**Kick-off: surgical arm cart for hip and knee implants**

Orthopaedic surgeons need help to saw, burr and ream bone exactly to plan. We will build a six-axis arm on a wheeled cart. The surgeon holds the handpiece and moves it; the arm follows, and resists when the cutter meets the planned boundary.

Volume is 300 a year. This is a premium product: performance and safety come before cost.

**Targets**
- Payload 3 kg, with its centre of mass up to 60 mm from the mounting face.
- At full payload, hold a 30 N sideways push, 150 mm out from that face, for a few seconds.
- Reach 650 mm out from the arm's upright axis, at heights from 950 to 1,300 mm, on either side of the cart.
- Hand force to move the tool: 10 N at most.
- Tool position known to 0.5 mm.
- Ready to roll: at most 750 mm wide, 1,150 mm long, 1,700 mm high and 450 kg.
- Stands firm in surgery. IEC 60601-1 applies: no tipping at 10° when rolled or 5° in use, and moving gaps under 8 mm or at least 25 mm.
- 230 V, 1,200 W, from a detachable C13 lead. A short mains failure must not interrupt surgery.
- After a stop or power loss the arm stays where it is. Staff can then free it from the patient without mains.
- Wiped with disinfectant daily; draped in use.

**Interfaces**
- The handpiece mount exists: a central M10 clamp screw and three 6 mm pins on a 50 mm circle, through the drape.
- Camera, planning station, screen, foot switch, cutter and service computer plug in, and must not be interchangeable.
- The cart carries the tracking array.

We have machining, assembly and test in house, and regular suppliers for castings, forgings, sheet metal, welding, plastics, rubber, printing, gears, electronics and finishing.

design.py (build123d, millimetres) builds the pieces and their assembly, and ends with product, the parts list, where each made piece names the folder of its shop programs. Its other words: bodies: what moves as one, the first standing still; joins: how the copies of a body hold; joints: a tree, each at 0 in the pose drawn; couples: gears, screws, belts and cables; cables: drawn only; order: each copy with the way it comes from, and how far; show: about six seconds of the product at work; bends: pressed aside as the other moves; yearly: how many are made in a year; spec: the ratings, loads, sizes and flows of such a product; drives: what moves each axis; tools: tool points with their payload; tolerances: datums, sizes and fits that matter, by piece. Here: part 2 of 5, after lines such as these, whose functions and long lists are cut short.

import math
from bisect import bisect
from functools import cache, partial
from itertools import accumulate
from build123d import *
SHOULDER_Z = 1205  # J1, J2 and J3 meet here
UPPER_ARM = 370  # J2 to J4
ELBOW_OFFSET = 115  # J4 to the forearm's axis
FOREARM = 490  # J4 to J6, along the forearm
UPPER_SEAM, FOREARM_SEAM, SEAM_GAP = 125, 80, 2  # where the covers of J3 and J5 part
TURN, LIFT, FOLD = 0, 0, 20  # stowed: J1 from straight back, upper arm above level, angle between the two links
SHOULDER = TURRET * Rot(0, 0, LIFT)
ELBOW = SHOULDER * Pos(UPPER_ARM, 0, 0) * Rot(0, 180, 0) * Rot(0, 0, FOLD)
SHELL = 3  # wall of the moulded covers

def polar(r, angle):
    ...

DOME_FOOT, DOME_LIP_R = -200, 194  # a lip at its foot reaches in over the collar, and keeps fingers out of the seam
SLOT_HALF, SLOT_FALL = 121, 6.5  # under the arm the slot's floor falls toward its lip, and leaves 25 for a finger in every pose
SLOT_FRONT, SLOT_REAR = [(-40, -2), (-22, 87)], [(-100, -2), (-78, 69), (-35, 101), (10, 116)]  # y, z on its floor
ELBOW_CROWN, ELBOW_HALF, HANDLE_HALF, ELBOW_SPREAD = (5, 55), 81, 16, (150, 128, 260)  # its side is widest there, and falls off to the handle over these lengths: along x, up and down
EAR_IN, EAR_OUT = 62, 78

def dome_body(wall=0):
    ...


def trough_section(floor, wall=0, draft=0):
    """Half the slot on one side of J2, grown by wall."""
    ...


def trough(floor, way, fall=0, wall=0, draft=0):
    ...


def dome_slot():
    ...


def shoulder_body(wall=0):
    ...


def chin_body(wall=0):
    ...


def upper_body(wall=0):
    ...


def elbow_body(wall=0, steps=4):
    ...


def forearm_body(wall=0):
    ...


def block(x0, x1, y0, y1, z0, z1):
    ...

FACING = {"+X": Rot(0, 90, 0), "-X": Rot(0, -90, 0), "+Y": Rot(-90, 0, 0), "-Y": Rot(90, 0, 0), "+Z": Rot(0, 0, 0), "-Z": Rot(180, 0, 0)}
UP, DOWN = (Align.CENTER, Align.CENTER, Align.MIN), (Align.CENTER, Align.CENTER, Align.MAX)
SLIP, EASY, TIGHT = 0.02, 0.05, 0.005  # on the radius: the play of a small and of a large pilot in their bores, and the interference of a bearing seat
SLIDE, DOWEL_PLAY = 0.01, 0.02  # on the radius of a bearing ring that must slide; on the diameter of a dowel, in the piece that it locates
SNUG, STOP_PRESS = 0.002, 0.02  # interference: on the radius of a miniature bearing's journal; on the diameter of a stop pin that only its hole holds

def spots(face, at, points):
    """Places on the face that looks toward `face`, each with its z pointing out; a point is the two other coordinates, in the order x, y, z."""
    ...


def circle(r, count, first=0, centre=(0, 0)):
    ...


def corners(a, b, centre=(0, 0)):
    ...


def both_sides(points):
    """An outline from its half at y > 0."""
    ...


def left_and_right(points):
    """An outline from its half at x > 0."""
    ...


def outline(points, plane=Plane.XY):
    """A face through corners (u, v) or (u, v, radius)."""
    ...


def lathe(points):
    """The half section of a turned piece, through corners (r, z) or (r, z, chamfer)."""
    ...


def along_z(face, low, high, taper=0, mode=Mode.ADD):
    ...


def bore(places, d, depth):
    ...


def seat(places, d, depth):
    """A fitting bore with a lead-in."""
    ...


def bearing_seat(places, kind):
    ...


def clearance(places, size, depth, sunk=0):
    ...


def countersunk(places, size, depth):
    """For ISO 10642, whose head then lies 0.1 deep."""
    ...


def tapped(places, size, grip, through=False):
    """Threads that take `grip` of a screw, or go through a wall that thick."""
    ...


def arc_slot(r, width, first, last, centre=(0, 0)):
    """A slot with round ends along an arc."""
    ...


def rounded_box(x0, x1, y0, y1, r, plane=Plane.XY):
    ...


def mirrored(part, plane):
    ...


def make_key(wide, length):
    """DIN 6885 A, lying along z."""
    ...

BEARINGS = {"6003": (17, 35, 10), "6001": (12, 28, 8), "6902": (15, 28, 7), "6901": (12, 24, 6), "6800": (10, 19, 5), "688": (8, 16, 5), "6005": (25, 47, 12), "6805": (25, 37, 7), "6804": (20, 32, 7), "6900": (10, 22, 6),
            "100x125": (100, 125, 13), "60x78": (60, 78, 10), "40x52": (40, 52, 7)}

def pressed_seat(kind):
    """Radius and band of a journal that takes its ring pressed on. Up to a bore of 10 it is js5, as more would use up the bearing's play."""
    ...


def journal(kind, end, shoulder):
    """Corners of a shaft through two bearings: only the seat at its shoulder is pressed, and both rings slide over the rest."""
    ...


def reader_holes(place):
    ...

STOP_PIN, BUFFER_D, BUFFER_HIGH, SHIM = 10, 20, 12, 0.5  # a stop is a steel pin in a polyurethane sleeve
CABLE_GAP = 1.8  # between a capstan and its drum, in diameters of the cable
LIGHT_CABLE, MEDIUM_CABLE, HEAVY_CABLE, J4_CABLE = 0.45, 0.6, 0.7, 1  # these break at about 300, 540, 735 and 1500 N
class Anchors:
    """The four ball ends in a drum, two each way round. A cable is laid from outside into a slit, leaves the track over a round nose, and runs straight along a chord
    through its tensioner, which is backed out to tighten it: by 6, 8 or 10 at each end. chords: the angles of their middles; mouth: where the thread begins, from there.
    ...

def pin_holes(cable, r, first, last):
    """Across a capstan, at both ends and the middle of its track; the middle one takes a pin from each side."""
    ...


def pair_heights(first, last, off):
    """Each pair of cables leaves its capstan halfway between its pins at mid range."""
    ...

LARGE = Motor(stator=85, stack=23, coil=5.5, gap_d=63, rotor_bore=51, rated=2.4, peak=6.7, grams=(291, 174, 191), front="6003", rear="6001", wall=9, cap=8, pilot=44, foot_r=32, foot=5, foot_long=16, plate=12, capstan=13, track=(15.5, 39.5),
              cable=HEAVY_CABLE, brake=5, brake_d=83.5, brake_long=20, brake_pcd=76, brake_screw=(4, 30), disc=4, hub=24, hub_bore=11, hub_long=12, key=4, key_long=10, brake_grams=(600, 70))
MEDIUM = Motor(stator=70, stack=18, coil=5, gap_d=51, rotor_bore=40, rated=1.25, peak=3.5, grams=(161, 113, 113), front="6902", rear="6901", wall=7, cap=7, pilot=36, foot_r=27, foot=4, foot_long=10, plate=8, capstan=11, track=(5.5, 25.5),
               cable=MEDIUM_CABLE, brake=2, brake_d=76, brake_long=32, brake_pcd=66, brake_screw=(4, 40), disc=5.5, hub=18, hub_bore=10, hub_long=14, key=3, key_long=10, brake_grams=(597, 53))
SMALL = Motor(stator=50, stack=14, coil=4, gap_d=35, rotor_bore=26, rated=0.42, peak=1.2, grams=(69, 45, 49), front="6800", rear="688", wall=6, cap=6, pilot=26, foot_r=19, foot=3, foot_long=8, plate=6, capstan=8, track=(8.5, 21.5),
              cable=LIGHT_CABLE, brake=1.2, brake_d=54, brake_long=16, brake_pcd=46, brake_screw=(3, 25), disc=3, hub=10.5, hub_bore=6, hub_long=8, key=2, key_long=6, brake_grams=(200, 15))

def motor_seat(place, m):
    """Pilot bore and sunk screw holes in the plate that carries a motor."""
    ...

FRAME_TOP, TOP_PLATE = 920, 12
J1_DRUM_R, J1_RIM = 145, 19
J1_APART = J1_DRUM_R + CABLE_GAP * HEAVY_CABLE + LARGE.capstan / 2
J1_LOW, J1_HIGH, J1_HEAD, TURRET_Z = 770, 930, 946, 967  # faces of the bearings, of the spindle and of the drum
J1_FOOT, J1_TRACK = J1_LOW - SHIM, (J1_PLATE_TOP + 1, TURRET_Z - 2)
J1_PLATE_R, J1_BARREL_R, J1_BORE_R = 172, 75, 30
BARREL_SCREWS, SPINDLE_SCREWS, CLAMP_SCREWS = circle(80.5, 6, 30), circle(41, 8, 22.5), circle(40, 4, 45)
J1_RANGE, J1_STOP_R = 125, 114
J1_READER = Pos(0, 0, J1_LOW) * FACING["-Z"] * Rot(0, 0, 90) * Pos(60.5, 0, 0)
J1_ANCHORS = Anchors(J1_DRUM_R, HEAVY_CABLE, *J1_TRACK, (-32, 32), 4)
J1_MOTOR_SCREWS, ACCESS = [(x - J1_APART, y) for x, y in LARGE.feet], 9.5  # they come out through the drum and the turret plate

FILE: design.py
def make_j1_barrel():
    _, outer, wide = BEARINGS["100x125"]
    r, flange = outer / 2 - TIGHT, FRAME_TOP - 12
    with BuildPart() as barrel:
        revolve(lathe([(r, J1_LOW, 0.5), (J1_BARREL_R, J1_LOW, 0.5), (J1_BARREL_R, flange), (87, flange, 0.5), (87, FRAME_TOP, 0.5), (J1_BARREL_R - EASY, FRAME_TOP), (J1_BARREL_R - EASY, J1_HIGH, 0.8),
                       (r, J1_HIGH, 0.5), (r, J1_HIGH - wide), (r - 3, J1_HIGH - wide), (r - 3, J1_LOW + wide), (r, J1_LOW + wide)]), Axis.Z)
        clearance(spots("+Z", FRAME_TOP, BARREL_SCREWS), 6, 12)
        tapped(reader_holes(J1_READER), 3, 5.2)
    return barrel.part


def make_j1_spindle():
    with BuildPart() as spindle:
        revolve(lathe([(J1_BORE_R, J1_FOOT, 0.5), *journal("100x125", J1_FOOT, J1_HIGH), (53.8, J1_HIGH), (53.8, J1_HEAD, 0.8), (J1_BORE_R, J1_HEAD, 0.5)]), Axis.Z)
        tapped(spots("+Z", J1_HEAD, SPINDLE_SCREWS), 8, 14)
        tapped(spots("-Z", J1_FOOT, CLAMP_SCREWS), 5, 7)
    return spindle.part


def make_j1_clamp_ring():
    with BuildPart() as ring:
        revolve(lathe([(27, J1_FOOT - 9, 1), (54 - SLIP, J1_FOOT - 9, 0.5), (54 - SLIP, J1_FOOT, 0.3), (J1_BORE_R - SLIP, J1_FOOT), (J1_BORE_R - SLIP, J1_FOOT + 3, 0.5), (27, J1_FOOT + 3, 1)]), Axis.Z)
        clearance(spots("-Z", J1_FOOT - 9, CLAMP_SCREWS), 5, 9)
    return ring.part


def make_j1_drum():
    low, high = J1_TRACK
    with BuildPart() as drum:
        revolve(lathe([(J1_BORE_R, J1_HEAD), (53.8 + EASY, J1_HEAD), (53.8 + EASY, J1_HEAD - 4, 0.5), (62, J1_HEAD - 4), (62, J1_HEAD), (J1_DRUM_R - J1_RIM, J1_HEAD), (J1_DRUM_R - J1_RIM, low), (J1_DRUM_R, low, 0.5), (J1_DRUM_R, high, 0.5),
                       (62, high), (62, TURRET_Z), (34 - EASY, TURRET_Z), (34 - EASY, TURRET_Z + 4, 0.5), (J1_BORE_R, TURRET_Z + 4, 1)]), Axis.Z)
        clearance(spots("+Z", TURRET_Z, SPINDLE_SCREWS), 8, TURRET_Z - J1_HEAD)
        bore(spots("+Z", high, circle(94, 6, 30)), 54, high - J1_HEAD)
        bore(spots("+Z", high, [(J1_STOP_R, 0)]), 8, high - J1_HEAD)
        bore(spots("+Z", high, [p for p in J1_MOTOR_SCREWS if p[0] > -J1_APART]), ACCESS, high - low)
        J1_ANCHORS.cut()
    return drum.part


# ---------------------------------------------------------------- turret and J2, in the turret's frame
PLATE_LOW = TURRET_Z - SHOULDER_Z
PLATE_TOP = PLATE_LOW + 16
CHEEK_IN, CHEEK_OUT = 122, 142
CHEEK_MIDDLE = (CHEEK_IN + CHEEK_OUT) / 2
CHEEK_SCREWS, CHEEK_DOWELS, DOME_PINS = (-95, -30, 30, 95), (-62, 62), [(-55, -110), (0, -55)]
SECTOR_R, SECTOR_Z, SECTOR_WIDE, J2_MOTOR_ANGLE, J2_RANGE = 170, 101, 20, -74, (-1, 39)  # the sector swings beside the left cheek, behind the slot's liner
J2_APART = SECTOR_R + CABLE_GAP * HEAVY_CABLE + LARGE.capstan / 2
J2_MOTOR_XY, J2_MOTOR_Z = polar(J2_APART, J2_MOTOR_ANGLE), SECTOR_Z + (SECTOR_WIDE - sum(LARGE.track)) / 2
J2_MOTOR = Pos(*J2_MOTOR_XY, J2_MOTOR_Z) * Rot(0, 180, 0) * Rot(0, 0, 90)
BRACKET_SCREWS, BRACKET_DOWELS = ([(J2_MOTOR_XY[0] + s * dx, J2_MOTOR_Z + LARGE.plate / 2) for s in (-1, 1)] for dx in (56, 38))
BRACKET_EAR, J2_STOP_R, J2_STOP_ANGLE, J2_STOP_PIN, J2_PAD = 20, 125, -87, 16, 18
J2_STOP = polar(J2_STOP_R, J2_STOP_ANGLE)
J2_PADS = (J2_STOP_ANGLE - J2_RANGE[1] - 8.7, J2_STOP_ANGLE - J2_RANGE[0] + 8.7)
J2_READER = Pos(0, 0, CHEEK_OUT) * Rot(0, 0, 215) * Pos(21.5, 0, 0)
J2_CHORDS, J2_MOUTH = (-52.5, -133.5), -27
J2_ANCHORS = Anchors(SECTOR_R, HEAVY_CABLE, SECTOR_Z, SECTOR_Z + SECTOR_WIDE, J2_CHORDS, J2_MOUTH, 8, heights=pair_heights(*(J2_MOTOR_Z + z for z in LARGE.track), 0.7))
CHEEK_HALF, LINER_SCREWS = 112, (-142, -154)
CHEEK = [(-CHEEK_HALF, PLATE_TOP), (CHEEK_HALF, PLATE_TOP), (CHEEK_HALF, -120, 40), (0, 88, 42), (-CHEEK_HALF, -120, 40)]
HOUSING_REAR, HOUSING_FRONT, HOUSING_HIGH, HOUSING_WIDE, TRUNNION_BOLT_R = -30, 105, 50, 55, 24
TRUNNION_R, TRUNNION_SCREWS, TRUNNION_END, PIN_FLOOR = 29.5, circle(TRUNNION_BOLT_R, 6, 30), CHEEK_IN - 1, 104
SECTOR_DOWEL, SECTOR_DOWEL_DEEP = [polar(TRUNNION_BOLT_R, 240)], 7  # through sector and trunnion into the housing


def make_turret_plate():
    with BuildPart() as plate:
        with Locations(*spots("+Y", PLATE_LOW, [(0, 0)])):
            Cylinder(188, PLATE_TOP - PLATE_LOW, align=UP)
        seat(spots("-Y", PLATE_LOW, [(0, 0)]), 68, 16)
        clearance(spots("-Y", PLATE_LOW, SPINDLE_SCREWS), 8, 16)
        for z in (CHEEK_MIDDLE, -CHEEK_MIDDLE):
            clearance(spots("-Y", PLATE_LOW, [(x, z) for x in CHEEK_SCREWS]), 8, 16, sunk=8.5)
            bore(spots("+Y", PLATE_TOP, [(x, z) for x in CHEEK_DOWELS]), 6, 8)
        tapped(spots("+Y", PLATE_TOP, BRACKET_SCREWS), 6, 10)
        bore(spots("+Y", PLATE_TOP, BRACKET_DOWELS), 6, 8)
        bore(spots("+Y", PLATE_TOP, [(-x, y) for x, y in J1_MOTOR_SCREWS]), ACCESS, 16)
    return plate.part


def make_yoke_cheek(side):
    """side 1 has the stop pin and the encoder's reader; the cable is wound through its front window."""
    out = "+Z" if side > 0 else "-Z"
    with BuildPart() as cheek:
        along_z(outline(CHEEK), *sorted((side * CHEEK_IN, side * CHEEK_OUT)))
        face = lambda points: spots(out, side * CHEEK_OUT, points)
        bearing_seat(face([(0, 0)]), "6005")
        bore(face([(0, 0)]), 42, 20)
        bore(face([J2_MOTOR_XY, (-52, -168)]), 56, 20)
        bore(face(DOME_PINS), 8, 20)
        foot = lambda xs: spots("-Y", PLATE_TOP, [(x, side * CHEEK_MIDDLE) for x in xs])
        tapped(foot(CHEEK_SCREWS), 8, 17.5)
        bore(foot(CHEEK_DOWELS), 6 + DOWEL_PLAY, 12)
        tapped(spots("+X", CHEEK_HALF, [(y, side * CHEEK_MIDDLE) for y in LINER_SCREWS]), 4, 8)
        if side > 0:
            bore(face([J2_STOP]), J2_STOP_PIN - STOP_PRESS, 20)
            tapped(reader_holes(J2_READER), 3, 5.2)
    return cheek.part


def make_j2_motor_bracket():
    x, y = J2_MOTOR_XY
    with BuildPart() as bracket:
        along_z(Pos(x, 0) * outline(left_and_right([(66, PLATE_TOP), (66, PLATE_TOP + BRACKET_EAR), (46, PLATE_TOP + BRACKET_EAR, 3), (46, y + 44, 30)])), J2_MOTOR_Z, J2_MOTOR_Z + LARGE.plate)
        motor_seat(J2_MOTOR, LARGE)
        clearance(spots("-Y", PLATE_TOP, BRACKET_SCREWS), 6, BRACKET_EAR)
        bore(spots("-Y", PLATE_TOP, BRACKET_DOWELS), 6 + DOWEL_PLAY, 10)
    return bracket.part


@cache
def make_trunnion():
    with BuildPart() as trunnion:
        revolve(lathe([(0, HOUSING_WIDE - 4), (10 - SLIP, HOUSING_WIDE - 4, 0.5), (10 - SLIP, HOUSING_WIDE), (TRUNNION_R, HOUSING_WIDE, 0.4), (TRUNNION_R, SECTOR_Z, 0.4), (18 - SLIP, SECTOR_Z), (18 - SLIP, TRUNNION_END, 0.8),
                       (12.5, TRUNNION_END, 0.5), (12.5, PIN_FLOOR), (0, PIN_FLOOR)]), Axis.Z)
        clearance(spots("+Z", SECTOR_Z, TRUNNION_SCREWS), 5, SECTOR_Z - HOUSING_WIDE)
        bore(spots("+Z", SECTOR_Z, SECTOR_DOWEL), 6, SECTOR_Z - HOUSING_WIDE)
        tapped([Pos(0, 0, PIN_FLOOR)], 8, 13)
    return trunnion.part


@cache
def make_j2_pin():
    with BuildPart() as pin:
        revolve(lathe([(4.5, PIN_FLOOR + SHIM), (12.49, PIN_FLOOR + SHIM, 0.8), (12.49, CHEEK_OUT - 13), (12.5 + TIGHT, CHEEK_OUT - 12), (12.5 + TIGHT, CHEEK_OUT), (15 - SLIP, CHEEK_OUT), (15 - SLIP, CHEEK_OUT + 9, 0.5), (4.5, CHEEK_OUT + 9)]), Axis.Z)
    return pin.part


def make_j2_sector():
    """Its front is swept back, and ends at the anchors' mouths, so that it stays under the liner when the arm is up."""
    hub, front = TRUNNION_R, [tuple((Rot(0, 0, J2_CHORDS[0]) * Pos(r, J2_MOUTH)).position)[:2] for r in (158, 190)]
    with BuildPart() as sector:
        with BuildSketch(Plane.XY.offset(SECTOR_Z)):
            add(outline([(-hub, hub, 29), (hub, hub, 29), (hub, -16, 25), (13, -32, 12), (13, -84, 20), *front, (0, -260), polar(200, -135), (*polar(138, -146), 12), (*polar(106, -147), 12), (-hub, -50, 20)]))
            Circle(SECTOR_R, mode=Mode.INTERSECT)
            add(arc_slot(J2_STOP_R, J2_PAD, *J2_PADS), mode=Mode.SUBTRACT)
            add(outline([(-9, -52, 9), (1, -104, 9), (-70, -82, 9)]), mode=Mode.SUBTRACT)
        extrude(amount=SECTOR_WIDE)
        seat(spots("-Z", SECTOR_Z, [(0, 0)]), 36, SECTOR_WIDE)
        clearance(spots("+Z", SECTOR_Z + SECTOR_WIDE, TRUNNION_SCREWS), 5, SECTOR_WIDE, sunk=6)
        bore(spots("-Z", SECTOR_Z, SECTOR_DOWEL), 6, SECTOR_WIDE)
        J2_ANCHORS.cut()
    return sector.part


# ---------------------------------------------------------------- shoulder and J3, in the shoulder's frame
ROLL = Plane.YZ.location  # for what is turned about a link's X: its x, y, z are the link's Y, Z, X
SPIDER, BACK_X = 10, -71
SPIDER_X, J3_MOTOR_X = HOUSING_REAR - SPIDER, BACK_X - LARGE.plate
J3_DRUM_R, J3_RIM, J3_RANGE, J3_STOP_R, J3_FLANGE, J3_END = 98, 17, 135, 72, 114, -53
J3_APART = J3_DRUM_R + CABLE_GAP * HEAVY_CABLE + LARGE.capstan / 2
J3_MOTOR = Pos(J3_MOTOR_X, J3_APART, 0) * FACING["-X"] * Rot(0, 0, -80)  # its socket lies between the counterweights and the cover
POSTS, SPIDER_SCREWS, WEIGHT_SCREWS = [(82, 82), (82, -82), (-90, 62), (-90, -62)], corners(39, 43), [(48, 62), (48, -62), (-40, 50), (-40, -50)]
J3_DRUM_SCREWS, FORK_SCREWS, FORK_DOWEL, SPIDER_DOWELS, SPIGOT_D, SPIGOT = circle(22.5, 6), corners(34, 34), [(-36, 0)], circle(47, 2, 90), 10, 6
J3_BUFFER_R = J3_DRUM_R - J3_RIM - 1 - BUFFER_D / 2
J3_BUFFERS = spots("-X", SPIDER_X, [polar(J3_BUFFER_R, s * (J3_RANGE + 12)) for s in (1, -1)])
J3_READER = Pos(HOUSING_FRONT, 0, 0) * ROLL * Rot(0, 0, 228) * Pos(46.5, 0, 0)
J3_ANCHORS = Anchors(J3_DRUM_R, HEAVY_CABLE, BACK_X + 1.5, SPIDER_X - 1.5, (161, -161), 4)
WEIGHT_PLATE, WEIGHT, WEIGHTS, WEIGHT_WIDE = 25, 24.2, 4, 82  # each plate is faced, as the stack sets its screws' depth in the back plate, and the place of the cover's screw
FORK_ROOT, J3_DRUM_FACE = 128, BACK_X + 4.5
SHOULDER_COVER_SCREWS = [(72, 30, HOUSING_WIDE), (J3_MOTOR_X - 1.5 * WEIGHT, 0, WEIGHT_WIDE)]
CHIN_SCREWS = [(66, -22, HOUSING_WIDE), (92, -40, HOUSING_WIDE)]


def make_shoulder_housing():
    outer = BEARINGS["60x78"][1]
    with BuildPart() as housing:
        add(block(HOUSING_REAR, HOUSING_FRONT, -HOUSING_HIGH, HOUSING_HIGH, -HOUSING_WIDE, HOUSING_WIDE))
        bore(spots("+X", HOUSING_FRONT, [(0, 0)]), outer - 5, HOUSING_FRONT - HOUSING_REAR)
        bearing_seat(spots("+X", HOUSING_FRONT, [(0, 0)]) + spots("-X", HOUSING_REAR, [(0, 0)]), "60x78")
        tapped(spots("-X", HOUSING_REAR, SPIDER_SCREWS), 8, 15)
        bore(spots("-X", HOUSING_REAR, SPIDER_DOWELS), 6, 8)
        bore(spots("+Z", HOUSING_WIDE, SECTOR_DOWEL), 6, SECTOR_DOWEL_DEEP)
        tapped(reader_holes(J3_READER), 3, 5.2)
        for face, z in (("+Z", HOUSING_WIDE), ("-Z", -HOUSING_WIDE)):
            seat(spots(face, z, [(0, 0)]), 20, 5)
            tapped(spots(face, z, TRUNNION_SCREWS), 5, 11)
            tapped(spots(face, z, [p[:2] for p in SHOULDER_COVER_SCREWS[:1] + CHIN_SCREWS]), 3, 5)
    return housing.part


def cage_outline(top):
    return both_sides([*top, (93, 93, 10), (68, 93, 10), (20, 73, 20), (-101, 73, 10), (-101, 48, 10), (-66, 22, 15)])


def make_shoulder_spider():
    with BuildPart() as spider:
        extrude(outline(cage_outline([]), Plane.YZ.offset(SPIDER_X)), SPIDER, dir=(1, 0, 0))
        face = lambda points: spots("-X", SPIDER_X, points)
        bore(face([(0, 0)]), 74, SPIDER)
        clearance(face(SPIDER_SCREWS), 8, SPIDER)
        bore(face(SPIDER_DOWELS), 6 + DOWEL_PLAY, SPIDER)
        bore(face(POSTS), SPIGOT_D, SPIDER)
        bore(J3_BUFFERS, STOP_PIN - STOP_PRESS, SPIDER)
    return spider.part


@cache
def make_shoulder_post():
    """Its spigots locate the back plate, and with it the J3 capstan, on the spider."""
    long, r = SPIDER_X - BACK_X, SPIGOT_D / 2 - SLIP
    with BuildPart() as post:
        revolve(lathe([(3.1, -SPIGOT), (r, -SPIGOT, 0.5), (r, 0), (8, 0, 0.4), (8, long, 0.4), (r, long), (r, long + SPIGOT, 0.5), (3.1, long + SPIGOT)]), Axis.Z)
    return post.part


def make_shoulder_back_plate():
    with BuildPart() as plate:
        extrude(outline(cage_outline([(J3_APART + 36, 36, 20)]), Plane.YZ.offset(BACK_X)), LARGE.plate, dir=(-1, 0, 0))
        face = lambda points: spots("+X", BACK_X, points)
        bore(face([(0, 0)]), 40, LARGE.plate)
        bore(face(POSTS), SPIGOT_D, LARGE.plate)
        tapped(face(WEIGHT_SCREWS), 8, LARGE.plate, through=True)
        motor_seat(J3_MOTOR, LARGE)
    return plate.part


@cache
def make_counterweight():
    """One of the plates behind the pivot: open below for the harness, and above for the J3 motor."""
    with BuildPart() as weight:
        along_z(outline(both_sides([(52, 22, 20), (77, 50, 6), (77, 66, 6), (56, WEIGHT_WIDE, 6), (-50, WEIGHT_WIDE, 6), (-72, 62, 6), (-72, 20, 4), (20, 20, 19)])), -WEIGHT, 0)
        clearance(spots("+Z", 0, WEIGHT_SCREWS), 8, WEIGHT)
        tapped(spots("+Y", WEIGHT_WIDE, [(0, -WEIGHT / 2)]) + spots("-Y", -WEIGHT_WIDE, [(0, -WEIGHT / 2)]), 3, 5)
    return weight.part


def make_j3_shaft():
    with BuildPart() as shaft:
        revolve(lathe([(15, J3_END, 1), *journal("60x78", J3_END, HOUSING_FRONT), (32.7, HOUSING_FRONT), (32.7, HOUSING_FRONT + 1), (40 - SLIP, HOUSING_FRONT + 1, 0.4), (40 - SLIP, J3_FLANGE), (57, J3_FLANGE, 0.5), (57, FORK_ROOT, 0.5),
                       (20 - SLIP, FORK_ROOT), (20 - SLIP, FORK_ROOT + 3, 0.5), (15, FORK_ROOT + 3, 1)]), Axis.Z)
        clearance(spots("-Z", J3_FLANGE, FORK_SCREWS), 6, FORK_ROOT - J3_FLANGE)
        bore(spots("-Z", J3_FLANGE, FORK_SCREWS), 13, 6.5)
        bore(spots("+Z", FORK_ROOT, FORK_DOWEL), 6, 8)
        tapped(spots("-Z", J3_END, J3_DRUM_SCREWS), 5, 9.5)
    return shaft.part


def make_j3_drum():
    back, web, front = J3_ANCHORS.low, BACK_X + 14, J3_ANCHORS.high
    with BuildPart() as drum:
        revolve(lathe([(15, J3_DRUM_FACE, 1), (J3_DRUM_R - J3_RIM, J3_DRUM_FACE), (J3_DRUM_R - J3_RIM, back), (J3_DRUM_R, back, 0.5), (J3_DRUM_R, front, 0.5), (J3_DRUM_R - J3_RIM, front), (J3_DRUM_R - J3_RIM, web), (36, web), (36, HOUSING_REAR - SHIM),
                       (30 + SLIP, HOUSING_REAR - SHIM, 0.5), (30 + SLIP, J3_END), (15, J3_END)]), Axis.Z)
        clearance(spots("-Z", J3_DRUM_FACE, J3_DRUM_SCREWS), 5, J3_END - J3_DRUM_FACE, sunk=3)
        bore(spots("+Z", web, circle(58, 6, 30)), 36, web - back)
        bore(spots("+Z", web, [(J3_STOP_R, 0)]), 8, web - back)
        J3_ANCHORS.cut()
    return drum.part


# ---------------------------------------------------------------- upper arm and J4, in the shoulder's frame
FORK_IN, FORK_OUT, FORK_END_R = 38, 46, 42
J4_MOTOR_X, IDLER_X, RIB = 204, 267, (249, 254)
J4_MOTOR = Pos(J4_MOTOR_X, 0, FORK_IN) * Rot(0, 180, 0) * Rot(0, 0, -90)
IDLER_PULLEY_R, IDLER_R, J4_DRUM_R, J4_RANGE, J4_STOP_R = 27, 9, 60, (-1, 99), 44
IDLER_AT, IDLER_END, IDLER_TRACK, IDLER_BOSS = Pos(IDLER_X, 0, 0) * Rot(0, 0, -15), 65, (17, 31), 14.5
# The pulley takes nearly two laps of each cable, so its anchors lie on three lands that the wound cable doesn't reach: in the planes of the capstan's pins, 1.8 beyond the walk.
IDLER_PINS = [FORK_IN + z for z in MEDIUM.track]
IDLER_RIM = (IDLER_PINS[0] - 3, IDLER_PINS[1] + 3)
IDLER_ANCHORS = Anchors(IDLER_PULLEY_R, MEDIUM_CABLE, *IDLER_RIM, (-90, 0), 11, notched=False, crossed=False, heights=pair_heights(*IDLER_PINS, (IDLER_PINS[1] - IDLER_PINS[0]) / 4))
IDLER_KEY, IDLER_KEYWAY = Pos(0, 5 - 0.6 * MEDIUM.key, FORK_OUT + 9), 6.4
IDLER_BORE = 9.97  # tight on its shaft, as the key alone would leave backlash
J4_READER = Pos(UPPER_ARM, 0, -FORK_OUT) * FACING["-Z"] * Rot(0, 0, 180) * Pos(21.5, 0, 0)
UPPER_COVER_SCREWS = [(163, -40, FORK_OUT), (288, -41, FORK_OUT)]
HUB_R, HUB_END, HUB_FLOOR, DRUM_IN, DRUM_WEB, DRUM_OUT, TONGUE = 23, 37.5, 26, -14, -22, -36, 20  # in the elbow's frame
HUB_BOLT_R, HUB_DOWEL_DEEP = 31, 8
HUB_SCREWS, HUB_DOWEL = circle(HUB_BOLT_R, 4, 45), [(0, -HUB_BOLT_R)]
J4_STOPS = [-FOLD - end - way * 19.1 for end, way in zip(J4_RANGE, (-1, 1))]
J4_BUFFER_R = 46  # clear of the screws' heads
J4_BUFFERS = spots("-Z", DRUM_WEB, [polar(J4_BUFFER_R, angle) for angle in J4_STOPS])
J4_ANCHORS = Anchors(J4_DRUM_R, J4_CABLE, DRUM_OUT, DRUM_IN, (78, 144), 8, crossed=False)
CAP_THREAD = 12
FORK_HIGH, WEB, WEB_ENDS = 56, 3, (182, RIB[1] + 2)  # two bonded webs close the fork round its motor, against twist
WEB_SCREWS = [(x, s * (FORK_IN + FORK_OUT) / 2) for x in (WEB_ENDS[0] + 6, sum(WEB_ENDS) / 2, WEB_ENDS[1] - 6) for s in (1, -1)]


def make_upper_arm_fork():
    end, floor = UPPER_ARM + FORK_END_R, IDLER_RIM[0] - 1
    with BuildPart() as fork:
        along_z(outline(both_sides([(FORK_ROOT, 47), (175, FORK_HIGH, 60), (RIB[1] + 10, FORK_HIGH, 60), (325, FORK_END_R, 60), (end, FORK_END_R, FORK_END_R)])), -FORK_OUT, FORK_OUT)
        extrude(rounded_box(FORK_ROOT + 22, RIB[0], -FORK_IN, FORK_IN, 10.5, Plane.XZ), 60, both=True, mode=Mode.SUBTRACT)
        thick = floor - 6  # the cheek is thickened behind the pulley's recess
        gap = [(RIB[1], -FORK_IN, 10.5), (end + 30, -FORK_IN), (end + 30, FORK_IN), (IDLER_X + 41, FORK_IN, 10.5), (IDLER_X + 31, thick, 10.5), (RIB[1], thick, 6.5)]
        extrude(outline(gap, Plane.XZ), 60, both=True, mode=Mode.SUBTRACT)
        root = lambda points: spots("-X", FORK_ROOT, points)
        seat(root([(0, 0)]), 40, 4)
        bore(root([(0, 0)]), 30, 23)
        extrude(rounded_box(FORK_ROOT + 8, FORK_ROOT + 40, -14, 14, 8.5, Plane.XZ), 60, dir=(0, 1, 0), mode=Mode.SUBTRACT)  # the harness climbs out here
        tapped(root(FORK_SCREWS), 6, 12.5)
        bore(root(FORK_DOWEL), 6 + DOWEL_PLAY, 10)
        motor_seat(J4_MOTOR, MEDIUM)
        bore(spots("-Z", -FORK_OUT, [(J4_MOTOR_X, 0)]), 2 * MEDIUM.r + 2, 2 * FORK_OUT - MEDIUM.plate)
        for face, z in (("+Z", FORK_OUT), ("-Z", -FORK_OUT)):
            for x, kind, lip in ((IDLER_X, "6900", 19), (UPPER_ARM, "6805", 34)):
                bearing_seat(spots(face, z, [(x, 0)]), kind)
                bore(spots(face, z, [(x, 0)]), lip, 22)
            tapped(spots(face, z, [p[:2] for p in UPPER_COVER_SCREWS]), 3, 13, through=True)
        with BuildSketch(Plane.XY.offset(floor)):  # the pulley's recess, and a way for the key to its lowest tensioner
            with Locations(IDLER_AT):
                Circle(IDLER_PULLEY_R + 2)
                add(rounded_box(11, 25, -75, 0, 6.5))
                Circle(IDLER_BOSS, mode=Mode.SUBTRACT)
        extrude(amount=FORK_OUT - floor, mode=Mode.SUBTRACT)
        with BuildSketch(Plane.XY.offset(FORK_OUT)):  # a step for the lower cables
            add(rounded_box(J4_MOTOR_X, IDLER_X, -26, 26, 10.5))
            with Locations(IDLER_AT):
                Circle(IDLER_PULLEY_R + 2, mode=Mode.SUBTRACT)
        extrude(amount=-2.5, mode=Mode.SUBTRACT)
        tapped(spots("+Y", FORK_HIGH, WEB_SCREWS) + spots("-Y", -FORK_HIGH, WEB_SCREWS), 3, 5.1)
        bore(spots("+Z", FORK_OUT, [(UPPER_ARM - J4_STOP_R, 0)]), STOP_PIN - STOP_PRESS, FORK_OUT - FORK_IN)
        tapped(reader_holes(J4_READER), 3, 8, through=True)
    return fork.part


@cache
def make_fork_web():
    with BuildPart() as web:
        extrude(rounded_box(*WEB_ENDS, -FORK_OUT, FORK_OUT, 4, Plane.XZ.offset(-FORK_HIGH)), WEB, dir=(0, 1, 0))
        countersunk(spots("+Y", FORK_HIGH + WEB, WEB_SCREWS), 3, WEB)
    return web.part


def make_j4_idler_shaft(stock=0):
    """Carries the first stage's pulley, and is the second stage's capstan, hardened and grooved like a motor's."""
    r, inner = pressed_seat("6900")[0] + stock, FORK_OUT - BEARINGS["6900"][2]
    with BuildPart() as shaft:
        revolve(lathe([(0, -FORK_OUT), (r, -FORK_OUT, 0.4), (r, -inner), (6.7, -inner), (6.7, -35), (IDLER_R, -35, 0.5), (IDLER_R, 35, 0.5), (6.7, 35), (6.7, inner), (r, inner), (r, IDLER_END - 1, 0.4), (0, IDLER_END - 1)]), Axis.Z)
        add(IDLER_KEY * make_key(MEDIUM.key, MEDIUM.key_long), mode=Mode.SUBTRACT)
        pin_holes(J4_CABLE, IDLER_R, *IDLER_TRACK)
        tapped(spots("+Z", IDLER_END - 1, [(0, 0)]) + spots("-Z", -FORK_OUT, [(0, 0)]), 3, 7.2)
    return shaft.part

def make_j4_idler_pulley():
    """Its rim reaches down round the bearing's boss. It is warmed to 120 C and pressed on over its key, while a post backs the shaft's other end."""
    low, high = IDLER_RIM
    with BuildPart() as pulley:
        revolve(Rot(0, 0, -30) * lathe([(IDLER_BORE / 2, FORK_OUT, 0.3), (6.7, FORK_OUT), (6.7, FORK_OUT + 1), (IDLER_BOSS + 1, FORK_OUT + 1), (IDLER_BOSS + 1, low), (IDLER_PULLEY_R, low, 0.5),
                                        (IDLER_PULLEY_R, high, 0.5), (9, high), (9, IDLER_END - 1), (IDLER_BORE / 2, IDLER_END - 1)]), Axis.Z)
        add(block(-MEDIUM.key / 2, MEDIUM.key / 2, 0, IDLER_KEYWAY, FORK_OUT, IDLER_END), mode=Mode.SUBTRACT)
        IDLER_ANCHORS.cut()
    return pulley.part


def make_elbow_hub():
    """The J4 drum and its hub in one."""
    with BuildPart() as hub:
        revolve(lathe([(0, -HUB_FLOOR), (12.5, -HUB_FLOOR), (12.5, -HUB_END, 0.5), (HUB_R, -HUB_END, 0.5), (HUB_R, DRUM_WEB), (J4_DRUM_R - 19, DRUM_WEB), (J4_DRUM_R - 19, DRUM_OUT), (J4_DRUM_R, DRUM_OUT, 0.5), (J4_DRUM_R, DRUM_IN, 0.5),
                       (HUB_R - SLIP, DRUM_IN), (HUB_R - SLIP, HUB_END, 0.8), (12.5, HUB_END, 0.5), (12.5, HUB_FLOOR), (0, HUB_FLOOR)]), Axis.Z)
        along_z(arc_slot(J4_STOP_R, 17, *J4_STOPS[::-1]), DRUM_OUT, DRUM_WEB, mode=Mode.SUBTRACT)
        bore([p * Pos(0, 0, DRUM_WEB - DRUM_OUT) for p in J4_BUFFERS], BUFFER_D + 2, DRUM_WEB - DRUM_OUT)
        tapped(spots("+Z", HUB_FLOOR, [(0, 0)]) + spots("-Z", -HUB_FLOOR, [(0, 0)]), 5, 10)
        clearance(spots("-Z", DRUM_WEB, HUB_SCREWS), 5, DRUM_IN - DRUM_WEB)
        bore(spots("-Z", DRUM_WEB, HUB_DOWEL), 6, DRUM_IN - DRUM_WEB)
        bore(J4_BUFFERS, STOP_PIN - STOP_PRESS, DRUM_IN - DRUM_WEB)
        J4_ANCHORS.cut()
    return hub.part


@cache
def make_j4_pin():
    top = EAR_OUT - SHELL - 0.1
    with BuildPart() as pin:
        revolve(lathe([(2.75, HUB_FLOOR + SHIM), (12.49, HUB_FLOOR + SHIM, 0.8), (12.49, FORK_OUT - 7.5), (12.5 + TIGHT, FORK_OUT - 7), (12.5 + TIGHT, FORK_OUT), (14.2, FORK_OUT), (14.2, FORK_OUT + 1), (15 - SLIP, FORK_OUT + 1), (15 - SLIP, FORK_OUT + 9, 0.4), (10, FORK_OUT + 9), (10, top, 0.5),
                       (CAP_THREAD / 2, top), (CAP_THREAD / 2, top - 12), (5.125, top - 12), (5.125, FORK_OUT), (2.75, FORK_OUT)]), Axis.Z)
    return pin.part


@cache
def make_elbow_cap():
    with BuildPart() as cap:
        revolve(lathe([(0, EAR_OUT - 11), (CAP_THREAD / 2, EAR_OUT - 11, 1), (CAP_THREAD / 2, EAR_OUT - 3), (4.8, EAR_OUT - 3), (4.8, EAR_OUT), (12.5, EAR_OUT), (12.5, EAR_OUT + 2.5, 0.8), (0, EAR_OUT + 2.5)]), Axis.Z)
        along_z(rounded_box(-1, 1, -8, 8, 1), EAR_OUT + 1.5, EAR_OUT + 2.5, mode=Mode.SUBTRACT)
    return cap.part


# ---------------------------------------------------------------- elbow and J5, in the elbow's frame
HEAD_REAR, HEAD_FRONT, HEAD_HALF, TONGUE_REAR = 34, 76, 35, 8
J5_DRUM_R, J5_RANGE, J5_STOP_R, J5_END, J5_FLANGE, SPINE_ROOT, J5_MOTOR_ANGLE = 42, 135, 31, 22, 86, 97, 143
J5_APART = J5_DRUM_R + CABLE_GAP * LIGHT_CABLE + SMALL.capstan / 2
J5_AXIS = Pos(0, ELBOW_OFFSET, 0) * ROLL
J5_MOTOR_YZ = (ELBOW_OFFSET + polar(J5_APART, J5_MOTOR_ANGLE)[0], polar(J5_APART, J5_MOTOR_ANGLE)[1])
J5_MOTOR = Pos(TONGUE_REAR - SMALL.plate, *J5_MOTOR_YZ) * FACING["-X"] * Rot(0, 0, -90)
J5_BRACKET_SCREWS, J5_DRUM_SCREWS, SPINE_SCREWS = [(42, -7), (42, 12)], circle(15, 4, 45), circle(28, 4, 45)
J5_BRACKET_DOWELS, SPINE_DOWEL = [(42, 2.5), (62, -7)], [(24, 0)]
J5_DRUM_AT = J5_AXIS * Rot(0, 0, J5_MOTOR_ANGLE)  # the drum's x points at its capstan
J5_READER = J5_AXIS * Pos(0, 0, HEAD_FRONT) * Rot(0, 0, 45) * Pos(28.5, 0, 0)
J5_STOP = J5_AXIS * Pos(*polar(J5_STOP_R, 45), HEAD_REAR) * FACING["-Z"]
J5_ANCHORS = Anchors(J5_DRUM_R, LIGHT_CABLE, TONGUE_REAR + 1.5, TONGUE_REAR + 16.5, (180, 180), 13, notched=False)
ELBOW_PIN = (55, ELBOW_OFFSET)


def make_elbow_housing():
    outer = BEARINGS["40x52"][1]
    top, under = ELBOW_OFFSET + HEAD_HALF, ELBOW_OFFSET - HEAD_HALF
    with BuildPart() as housing:
        along_z(outline([(-38, -38, 38), (38, -38, 38), (38, 52, 20), (HEAD_FRONT, under - 4), (HEAD_FRONT, top), (HEAD_REAR, top), (HEAD_REAR, 68, 8.5), (TONGUE_REAR, 68), (TONGUE_REAR, 29, 8.5), (-38, 29, 28)]), DRUM_IN, TONGUE)
        add(block(HEAD_REAR, HEAD_FRONT, under, top, -HEAD_HALF, HEAD_HALF))
        seat(spots("-Z", DRUM_IN, [(0, 0)]), 2 * HUB_R, TONGUE - DRUM_IN)
        tapped(spots("-Z", DRUM_IN, HUB_SCREWS), 5, 12)
        bore(spots("-Z", DRUM_IN, HUB_DOWEL), 6, HUB_DOWEL_DEEP)
        ends = spots("+X", HEAD_FRONT, [(ELBOW_OFFSET, 0)]) + spots("-X", HEAD_REAR, [(ELBOW_OFFSET, 0)])
        bore(ends[:1], outer - 3.5, HEAD_FRONT - HEAD_REAR)
        bearing_seat(ends, "40x52")
        tapped(spots("-X", TONGUE_REAR, J5_BRACKET_SCREWS), 4, 8)
        bore(spots("-X", TONGUE_REAR, J5_BRACKET_DOWELS), 4, 7)
        tapped(reader_holes(J5_READER), 3, 5.2)
        bore([J5_STOP], 4, 8)
        bore(spots("+Z", HEAD_HALF, [ELBOW_PIN]) + spots("-Z", -HEAD_HALF, [ELBOW_PIN]), 6, 7)
    return housing.part


def make_j5_motor_bracket():
    y, z = J5_MOTOR_YZ
    with BuildPart() as bracket:
        extrude(outline([(37.5, -13, 4), (y + 23, -13, 12), (y + 23, z + 23, 12), (y - 23, z + 23, 10), (37.5, 19, 4)], Plane.YZ.offset(TONGUE_REAR)), SMALL.plate, dir=(-1, 0, 0))
        motor_seat(J5_MOTOR, SMALL)
        clearance(spots("+X", TONGUE_REAR, J5_BRACKET_SCREWS), 4, SMALL.plate)
        bore(spots("+X", TONGUE_REAR, J5_BRACKET_DOWELS), 4 + DOWEL_PLAY, SMALL.plate)
    return bracket.part


def make_j5_shaft():
    with BuildPart() as shaft:
        revolve(lathe([(10, J5_END, 1), *journal("40x52", J5_END, HEAD_FRONT), (21.7, HEAD_FRONT), (21.7, HEAD_FRONT + 1), (22 - SLIP, HEAD_FRONT + 1), (22 - SLIP, J5_FLANGE), (35, J5_FLANGE, 0.5), (35, SPINE_ROOT, 0.5),
                       (14 - SLIP, SPINE_ROOT), (14 - SLIP, SPINE_ROOT + 3, 0.5), (10, SPINE_ROOT + 3, 1)]), Axis.Z)
        clearance(spots("-Z", J5_FLANGE, SPINE_SCREWS), 5, SPINE_ROOT - J5_FLANGE, sunk=5.5)
        bore(spots("+Z", SPINE_ROOT, SPINE_DOWEL), 4, 6)
        tapped([Rot(0, 0, J5_MOTOR_ANGLE) * p for p in spots("-Z", J5_END, J5_DRUM_SCREWS)], 4, 7.8)
    return shaft.part


def make_j5_drum():
    back, front = TONGUE_REAR + 1.5, HEAD_REAR - 2
    with BuildPart() as drum:
        revolve(lathe([(10, back, 1), (J5_DRUM_R, back, 0.5), (J5_DRUM_R, front, 0.5), (21.7, front), (21.7, HEAD_REAR - SHIM), (20 + SLIP, HEAD_REAR - SHIM, 0.4), (20 + SLIP, J5_END), (10, J5_END)]), Axis.Z)
        clearance(spots("-Z", back, J5_DRUM_SCREWS), 4, J5_END - back, sunk=4.3)
        along_z(Rot(0, 0, 45 - J5_MOTOR_ANGLE) * arc_slot(J5_STOP_R, 5, -J5_RANGE - 1, J5_RANGE + 1), front - 5, front, mode=Mode.SUBTRACT)
        J5_ANCHORS.cut()
    return drum.part


# ---------------------------------------------------------------- forearm and J6, in the forearm's frame
SPINE_LOW, SPINE_TOP, SPINE_HALF, SPINE_WIDE, ROOT_HALF, ROOT_END = -8, 24, 24, 39, 30, 116
J6_MOTOR_X, J6_PULLEY_R, J6_RANGE, J6_STOP_R, J6_END, FLANGE_Y, FLANGE_R = 178, 34, 130, 21, 31, -29, 35
J6_MOTOR = Pos(J6_MOTOR_X, SPINE_TOP - SMALL.plate, 0) * FACING["-Y"] * Rot(0, 0, 90)
J6_AXIS = Pos(FOREARM, 0, 0) * FACING["+Y"]
J6_LEDGE, J6_LEDGE_X, J6_BOSS_R, J6_TOP = SPINE_TOP - 8, 424, 19.5, J6_END + 9  # the spine is stepped down round its upper bearing, for the encoder
J6_READER = J6_AXIS * Pos(0, 0, J6_LEDGE) * Rot(0, 0, 180) * Pos(28.5, 0, 0)
J6_DOWEL, *J6_SCREWS = circle(6.2, 4, 45)
J6_ANCHORS = Anchors(J6_PULLEY_R, LIGHT_CABLE, SPINE_TOP + 1, J6_TOP, (90, -90), 12, notched=False, crossed=False)  # each run passes the far side, and so wraps more than half the range
FOREARM_COVER_SCREWS = [(J6_MOTOR_X, 10, SPINE_WIDE), (318, 10, SPINE_HALF), (440, 10, SPINE_HALF)]
SPINE_TAPER, LID_ENDS = [(212, SPINE_WIDE, 40), (290, SPINE_HALF, 40)], (203, 439)  # a bonded lid makes a closed box of the spine, against twist
LID_SCREWS = [(x, s * z) for x, z in ((210, 29), (318, 12), (432, 12)) for s in (1, -1)]


def make_forearm_spine():
    plan = lambda points, y: outline(both_sides(points), Plane.XZ.offset(-y))
    with BuildPart() as spine:
        extrude(plan([(SPINE_ROOT, ROOT_HALF), (122, ROOT_HALF, 20), (145, SPINE_WIDE, 20), *SPINE_TAPER, (FOREARM + SPINE_HALF, SPINE_HALF, SPINE_HALF)], SPINE_LOW), SPINE_TOP - SPINE_LOW, dir=(0, 1, 0))
        add(block(SPINE_ROOT, ROOT_END, -ROOT_HALF, ROOT_HALF, -ROOT_HALF, ROOT_HALF))
        deep = SPINE_TOP - SPINE_LOW - SMALL.plate
        for pocket in ([(ROOT_END + 2, 22, 8.5), (160, 22, 8.5)], [(217, 32, 8.5), (290, 20, 20), (311, 20, 8.5)], [(325, 20, 8.5), (J6_LEDGE_X - 6, 20, 8.5)]):
            extrude(plan(pocket, SPINE_LOW), deep, dir=(0, 1, 0), mode=Mode.SUBTRACT)
        bore(spots("-Y", SPINE_LOW, [(J6_MOTOR_X, 0)]), 2 * SMALL.r + 2, deep)
        motor_seat(J6_MOTOR, SMALL)
        add(block(J6_LEDGE_X, FOREARM + SPINE_HALF, J6_LEDGE, SPINE_TOP, -SPINE_HALF, SPINE_HALF), mode=Mode.SUBTRACT)
        with Locations(J6_AXIS * Pos(0, 0, J6_LEDGE)):
            Cylinder(J6_BOSS_R, SPINE_TOP - J6_LEDGE, align=UP)
        ends = spots("+Y", SPINE_TOP, [(FOREARM, 0)]) + spots("-Y", SPINE_LOW, [(FOREARM, 0)])
        bore(ends[:1], 29, SPINE_TOP - SPINE_LOW)
        bearing_seat(ends, "6804")
        tapped(reader_holes(J6_READER), 3, 5.2)
        bore(spots("-Y", SPINE_LOW, [(FOREARM - J6_STOP_R, 0)]), 4, 8)
        root = lambda points: spots("-X", SPINE_ROOT, points)
        seat(root([(0, 0)]), 28, 4)
        bore(root([(0, 0)]), 20, 24)
        tapped(root(SPINE_SCREWS), 5, 10.5)
        bore(root(SPINE_DOWEL), 4 + DOWEL_PLAY, 8)
        for x, y, z in FOREARM_COVER_SCREWS:
            tapped(spots("+Z", z, [(x, y)]) + spots("-Z", -z, [(x, y)]), 3, 5.1, through=z == SPINE_WIDE)
        tapped(spots("-Y", SPINE_LOW, LID_SCREWS), 3, 5.1)
    return spine.part


def make_spine_lid():
    with BuildPart() as lid:
        extrude(outline(both_sides([(LID_ENDS[0], SPINE_WIDE, 3), *SPINE_TAPER, (LID_ENDS[1], SPINE_HALF - 1.5, 3)]), Plane.XZ.offset(-SPINE_LOW)), WEB, dir=(0, -1, 0))
        bore(spots("+Y", SPINE_LOW, [(J6_MOTOR_X, 0)]), 2 * SMALL.r + 2, WEB)
        countersunk(spots("-Y", SPINE_LOW - WEB, LID_SCREWS), 3, WEB)
    return lid.part


def make_tool_flange():
    with BuildPart() as flange:
        revolve(lathe([(0, FLANGE_Y), (FLANGE_R, FLANGE_Y, 1.5), (FLANGE_R, FLANGE_Y + 10, 1), (26, FLANGE_Y + 10), (26, SPINE_LOW - 1, 0.4), (11.7, SPINE_LOW - 1), (11.7, SPINE_LOW),
                       *((r, -z, *edge) for r, z, *edge in journal("6804", -J6_END, -SPINE_LOW)[::-1]), (0, J6_END)]), Axis.Z)
        tapped(spots("-Z", FLANGE_Y, [(0, 0)]), 10, 12)
        bore(spots("-Z", FLANGE_Y, circle(25, 3)), 6, 7)
        tapped(spots("+Z", J6_END, J6_SCREWS), 3, 6.2)
        bore(spots("+Z", J6_END, [J6_DOWEL]), 4, 6)
        along_z(arc_slot(J6_STOP_R + 3.5, 13, 186 - J6_RANGE, 174 + J6_RANGE), SPINE_LOW - 5, SPINE_LOW - 1, mode=Mode.SUBTRACT)
    return flange.part


def make_j6_pulley():
    """Its skirt reaches down round the bearing, and carries the encoder's ring."""
    floor, skirt = SPINE_TOP + SHIM, J6_BOSS_R + 0.7
    with BuildPart() as pulley:
        revolve(lathe([(0, J6_END), (10 + SLIP, J6_END), (10 + SLIP, floor, 0.4), (skirt, floor), (skirt, J6_LEDGE + 0.5), (22 - SLIP, J6_LEDGE + 0.5, 0.4), (22 - SLIP, SPINE_TOP - 0.5), (24, SPINE_TOP - 0.5), (24, SPINE_TOP + 1),
                       (J6_PULLEY_R, SPINE_TOP + 1, 0.4), (J6_PULLEY_R, J6_TOP, 0.4), (0, J6_TOP)]), Axis.Z)
        clearance(spots("+Z", J6_TOP, J6_SCREWS), 3, J6_TOP - J6_END, sunk=3.2)
        bore(spots("+Z", J6_TOP, [J6_DOWEL]), 4, J6_TOP - J6_END)
        J6_ANCHORS.cut()
    return pulley.part


# ---------------------------------------------------------------- moulded covers: each half is a skin less a room, and parts on z = 0
SEAM_SCREW, DOME_SOCKET, ELBOW_SOCKET, CHIN_SEAM, CHIN_REAR, SHOULDER_TAIL, HUB_NOTCH = 13, 204, 50, 1.7, -18, -72, TRUNNION_R + 4.5
DOME_LUGS, LUG_D, LUG_LONG = [(-238.5, -54), (-221.5, -180)], 11, 18  # across the seam, each round a screw
DOME_SEAM_SCREWS = [*DOME_LUGS, (216, -150)]
LOOP_SCREWS = [(14, 212), (-124, 202), (-164, 112)]
ELBOW_END = [(281, 96), *(((UPPER_ARM + x, y) for x, y in (polar(75, 146), polar(69, 192), polar(75, 238)))), (326, -96)]
EAR_RIM, CAP_SEAT = 59, 26  # at the rear the ears' rims reach in to the bellows
# Bellows: foot and crest of each fold; a fold's depth against its distance from the next; half the width; the corners' radius; the flat on each ridge; the wall as measured across the folds; the height of the flanges' lips.
# Stowed, the front one is shut and the rear one drawn out. The front one unfolds to about 190, and the open elbow takes 185; it leaves the rear one 31 degrees, which is solid at 24.
FRONT_BELLOWS = [((303.5 + 1.3 * k, 34 - 0.45 * k), (288 + 2.3 * k, 68 + 0.04 * k * (18 - k))) for k in range(19)], 4.5, 59.5, 21, 1, 3.6, 6
REAR_BELLOWS = [tuple(polar(r, 90 - 6.5 * k) for r in (58, 70.5)) for k in range(-10, 11)], 0.5, 56, 7, 0, 1.2, 11
REAR_BELLOWS_AT = Pos(UPPER_ARM, 0, 0) * Rot(0, 0, -135 - FOLD)
FLANGE, LIP_HALF, KEEPER = 2.5, 30, 1.6  # a bellows ends in flanges, whose lips lie between two ribs of the covers


def taper(x, y, low, high, d, slope):
    """A round boss or core pin, d across at its foot and growing by slope."""
    return Solid.make_cone(d / 2, d / 2 + slope * (high - low), high - low, Plane((x, y, low)))


def end_cut(x, way):
    """All beyond a cover's open end, with draft."""
    with BuildPart() as cut:
        extrude(outline([(x - 0.012 * way * -2, -2), (x - 0.012 * way * 130, 130), (x + 300 * way, 130), (x + 300 * way, -2)], Plane.XZ), 300, both=True)
    return cut.part


def screw_bosses(skin, room, screws, top):
    """Sunk bosses for screws into the link."""
    wells = [taper(x, y, z + 3, top, 6.4, 0.012) for x, y, z in screws] + [taper(x, y, z - 1, z + 4, 3.4, 0.012) for x, y, z in screws]
    return skin.cut(*wells), room.cut(*(taper(x, y, z, top, 10, 0.016) for x, y, z in screws))


def seam_bosses(skin, room, screws, headed, top):
    """Bosses for screws across the parting: a clearance hole in one half, a pilot hole in the other. High ones are cored from outside."""
    if not headed and top < 40:
        room = room.cut(*(taper(x, y, 0, top, 6.6, 0.014) - taper(x, y, -0.5, 24, 2.4, -0.009) for x, y in screws))
        return skin, room.fuse(*(taper(x, y, -0.5, 11, 2.4, -0.009) for x, y in screws))
    floor, hole = (4, 3.2) if headed else (11, 2.3)
    skin = skin.cut(*(taper(x, y, floor, top + 25, 6.2, 0.012) for x, y in screws)).cut(*(taper(x, y, -1, floor + 1, hole, 0.012) for x, y in screws))
    return skin, room.cut(*(taper(x, y, 0, top, 9.5, 0.014) for x, y in screws))


def sockets(room, points, d, mouth, top):
    """Hollow bosses that slide onto dowels in the link."""
    return room.cut(*(taper(x, y, mouth, top, d + 4.4, 0.014) - taper(x, y, mouth - 1, top + 1, d - 2, -0.009) for x, y in points)).fuse(*(taper(x, y, mouth - 1, mouth + 8.3, d + 0.4, -0.009) for x, y in points))


def flange_places(pleats):
    """On the crest of each end fold, in the middle of its flange; x points away from the foot."""
    return [Pos(*crest) * Rot(0, 0, math.degrees(math.atan2(crest[1] - foot[1], crest[0] - foot[0]))) * Pos(0, way * FLANGE / 2, 0) for (foot, crest), way in ((pleats[0], 1), (pleats[-1], -1))]


def keeper(place, first, last, top, shut=False):
    """Two ribs along the pull, from `first` to `last` beyond a flange's crest; shut: joined by a third. The groove between them narrows to the flange's thickness at the ends of its lip."""
    half = FLANGE / 2 + LIP_HALF * math.tan(math.radians(0.55))
    with BuildPart() as ribs:
        along_z(outline([(first, -half - KEEPER), (last + KEEPER * shut, -half - KEEPER), (last + KEEPER * shut, half + KEEPER), (first, half + KEEPER)]), 0, top, taper=-0.55)
        along_z(outline([(first - 3, -half), (last + 3 * (not shut), -half), (last + 3 * (not shut), half), (first - 3, half)]), 0, top, taper=0.55, mode=Mode.SUBTRACT)
    return ribs.part.moved(place)


def rib(a, b, top):
    """Along the pull, between two points of the parting."""
    side = (Vector(*b) - Vector(*a)).normalized().rotate(Axis.Z, 90) * (KEEPER / 2)
    with BuildPart() as wall:
        along_z(outline([tuple(Vector(*p) + side * s)[:2] for p, s in ((a, -1), (b, -1), (b, 1), (a, 1))]), 0, top, taper=-0.55)
    return wall.part


@cache
def dome_halves(side):
    foot = outline([(DOME_FOOT - 0.024, -2), (DOME_FOOT + 2.9, 240), (-260, 240), (-260, -2)], Plane.YZ)
    under = Solid.extrude(Pos(-300, 0, 0) * foot, (600, 0, 0))
    skin = dome_body().cut(under)
    lip = Pos(0, SHELL, 0) * under - Solid.make_cylinder(DOME_LIP_R, 80, Plane((0, DOME_FOOT + 10, -3), z_dir=(0, -1, 0)))
    lug = Solid.revolve(outline([(0, 0), (LUG_D / 2, 0), (LUG_D / 2 - 0.4, LUG_LONG - 5, 8), (LUG_D / 2 - 1.6, LUG_LONG), (0, LUG_LONG)], Plane.XZ), 360, Axis.Z)
    skin = skin.fuse(*(Pos(*at) * lug for at in DOME_LUGS))
    room = dome_body(SHELL).cut(lip)
    ledge = room.faces().filter_by(GeomType.PLANE).sort_by(Axis.Y)[1]
    room = room.fillet(SHELL / 2, [edge for edge in ledge.edges().filter_by(GeomType.BSPLINE) if edge.center().Z > 0])
    room = sockets(room.fuse(dome_slot()), DOME_PINS, 8, DOME_SOCKET, 240)
    return seam_bosses(skin, room, DOME_SEAM_SCREWS, side > 0, 130)


@cache
def shoulder_halves(side=1):
    """Ends at the level of the axis, and lower inside the dome, so that it lifts out from between the cheeks."""
    with BuildPart() as below:
        along_z(outline([(-260, -85), (-HUB_NOTCH, -34, 10), (-HUB_NOTCH, HUB_NOTCH, 33), (HUB_NOTCH, HUB_NOTCH, 29), (HUB_NOTCH, CHIN_SEAM), (140, CHIN_SEAM), (140, -170), (-260, -170)]), -1.5, 125, taper=0.7)
    return screw_bosses(shoulder_body().cut(end_cut(UPPER_SEAM, 1), Rot(0, 0, 90) * end_cut(SHOULDER_TAIL, -1)), shoulder_body(SHELL).fuse(below.part), SHOULDER_COVER_SCREWS, 130)


@cache
def chin_halves(side):
    """Under the shoulder's front."""
    with BuildPart() as above:
        along_z(outline([(-30, -HUB_NOTCH), (HUB_NOTCH, -HUB_NOTCH, 29), (HUB_NOTCH, CHIN_SEAM - 0.7), (140, CHIN_SEAM - 0.7), (140, 190), (-30, 190)]), -1.5, 125, taper=-0.7)
    with BuildPart() as notch:  # for the sector
        along_z(outline([(-30, 32), (24, 32), (24, -160), (-30, -160)]), SECTOR_Z - 4, 130, taper=-1)
    skin = chin_body().cut(end_cut(UPPER_SEAM, 1), end_cut(CHIN_REAR, -1), above.part, *[notch.part] * (side > 0))
    return screw_bosses(skin, chin_body(SHELL), CHIN_SCREWS, 130)


@cache
def upper_halves(side=1):
    with BuildPart() as elbow_room:
        with BuildSketch(Plane.XY.offset(-1)):
            with BuildLine():
                ThreePointArc(*ELBOW_END[1:4])
                Polyline(ELBOW_END[3], ELBOW_END[4], (420, -96), (420, 96), ELBOW_END[0], ELBOW_END[1])
            make_face()
        extrude(amount=90, taper=-0.7)
    grooves = keeper(flange_places(FRONT_BELLOWS[0])[0], 2, 25, 72), keeper(REAR_BELLOWS_AT * flange_places(REAR_BELLOWS[0])[1], 7, 30, 66)
    return screw_bosses(upper_body().cut(end_cut(UPPER_SEAM + SEAM_GAP - 0.5, -1), elbow_room.part), upper_body(SHELL).cut(*grooves), UPPER_COVER_SCREWS, 90)


@cache
def elbow_halves(side):
    with BuildPart() as neck:  # the upper arm comes in between the ears
        along_z(outline([(-110, -14), (-70, 18), (0, 18), (0, -95), (-110, -95)]), -1.5, EAR_RIM, taper=1)
        along_z(outline([(-74, -94), (-10, 0), (58, 56), (110, 56), (110, -94)]), -1.5, EAR_IN, taper=1)
    to_elbow = ELBOW.inverse() * SHOULDER
    front, rear = (to_elbow * place * Rot(180, 0, 0) for place in (flange_places(FRONT_BELLOWS[0])[1], REAR_BELLOWS_AT * flange_places(REAR_BELLOWS[0])[0]))
    chin, hood = (tuple((place * Pos(*at)).position)[:2] for place, at in ((front, (7.3, -2.3)), (rear, (11, 2.3))))
    ribs = keeper(front, 2, 6.7, 82, True), rib(chin, (100, chin[1] + 2), 82), keeper(rear, 3, 11.7, 82, True), rib(hood, (-92, 6), 82)
    skin = elbow_body().cut(end_cut(FOREARM_SEAM, 1), taper(0, 0, EAR_OUT, ELBOW_HALF + 3, CAP_SEAT, 0.03), taper(0, 0, EAR_OUT - 6, EAR_OUT + 1, 12.4, 0.02))
    room = elbow_body(SHELL).cut(taper(0, 0, EAR_OUT - SHELL, ELBOW_HALF + 3, CAP_SEAT + 4, 0.5)).fuse(neck.part).cut(*ribs)
    return seam_bosses(skin, sockets(room, [ELBOW_PIN], 6, ELBOW_SOCKET, 82), LOOP_SCREWS, side < 0, 38)


@cache
def forearm_halves(side=1):
    wrist = Solid.make_cylinder(27.5, 20, Plane((FOREARM, -25, -1), z_dir=(0, 1, 0)))
    return screw_bosses(forearm_body().cut(end_cut(FOREARM_SEAM + SEAM_GAP - 0.5, -1)), forearm_body(SHELL).fuse(wrist), FOREARM_COVER_SCREWS, 75)


@cache
def make_cover(halves, side=1):
    skin, room = halves(side)
    with BuildPart() as cover:
        add(skin)
        add(room, mode=Mode.SUBTRACT)
    return cover.part


def make_mirrored_cover(halves, side=1):
    return mirrored(make_cover(halves, side), Plane.XY)


LINER_DRAFT, LINER_WEB, LINER_RIB, LINER_RIB_HIGH, LINER_LIP = 2, 6, 2.2, 8, 216
LINER_EDGE = [(57, -5), (57, 15, 80), (68, 62, 80), (68, 103, 12), (42, 119), (42, 130)]  # x and z at the height of J2: just outside what the shoulder sweeps


def liner_trough(wall=0):
    return trough(SLOT_REAR, 1, SLOT_FALL, wall, LINER_DRAFT)


def make_slot_liner():
    """The trough under the arm. It carries the slot's wall on from the dome to the shoulder, and so shuts in the J2 drive. A rib under it, places it on its web."""
    rib = CHEEK_HALF + LINER_WEB
    with BuildPart() as liner:
        extrude(outline([(rib, -60), (rib + LINER_RIB, -60), (rib + LINER_RIB, 60), (rib, 60)], Plane.XZ.offset(95)), 35, dir=(0, -1, 0), taper=0.6)
        add(liner_trough(SHELL + LINER_RIB_HIGH), mode=Mode.INTERSECT)
        add(liner_trough(SHELL))
        add(liner_trough(), mode=Mode.SUBTRACT)
        add(dome_body(SHELL + 1), mode=Mode.INTERSECT)
        extrude(outline([(-20, -5), *LINER_EDGE, (-20, LINER_EDGE[-1][1])], Plane.XZ), 150, dir=polar(1, 90 - LINER_DRAFT), both=True, mode=Mode.SUBTRACT)
        split(bisect_by=Plane.YZ.offset(LINER_LIP), keep=Keep.BOTTOM)  # a flat for the gate
        split(bisect_by=Plane.XY)
        mirror(about=Plane.XY)
    return liner.part


def make_liner_web():
    """A cradle for the liner. It is screwed to both cheeks, and passes under the sector."""
    low, high, end = LINER_SCREWS[1] - 6, LINER_SCREWS[0] + 6, CHEEK_OUT - 2
    fall = (CHEEK_HALF + LINER_WEB) * math.tan(math.radians(SLOT_FALL)) + 0.05
    with BuildPart() as web:
        extrude(outline([(low, 0), (low, end, 4), (high, end, 4), (high, SECTOR_Z - 8, 6), (-78, SECTOR_Z - 8), (-78, 0)], Plane.YZ.offset(CHEEK_HALF)), LINER_WEB, dir=(1, 0, 0))
        extrude(Pos(CHEEK_HALF, -fall, 0) * trough_section(SLOT_REAR, SHELL, LINER_DRAFT), LINER_WEB, dir=(1, 0, 0), mode=Mode.SUBTRACT)
        clearance(spots("+X", CHEEK_HALF + LINER_WEB, [(y, CHEEK_MIDDLE) for y in LINER_SCREWS]), 4, LINER_WEB)
        mirror(about=Plane.XY)
    return web.part
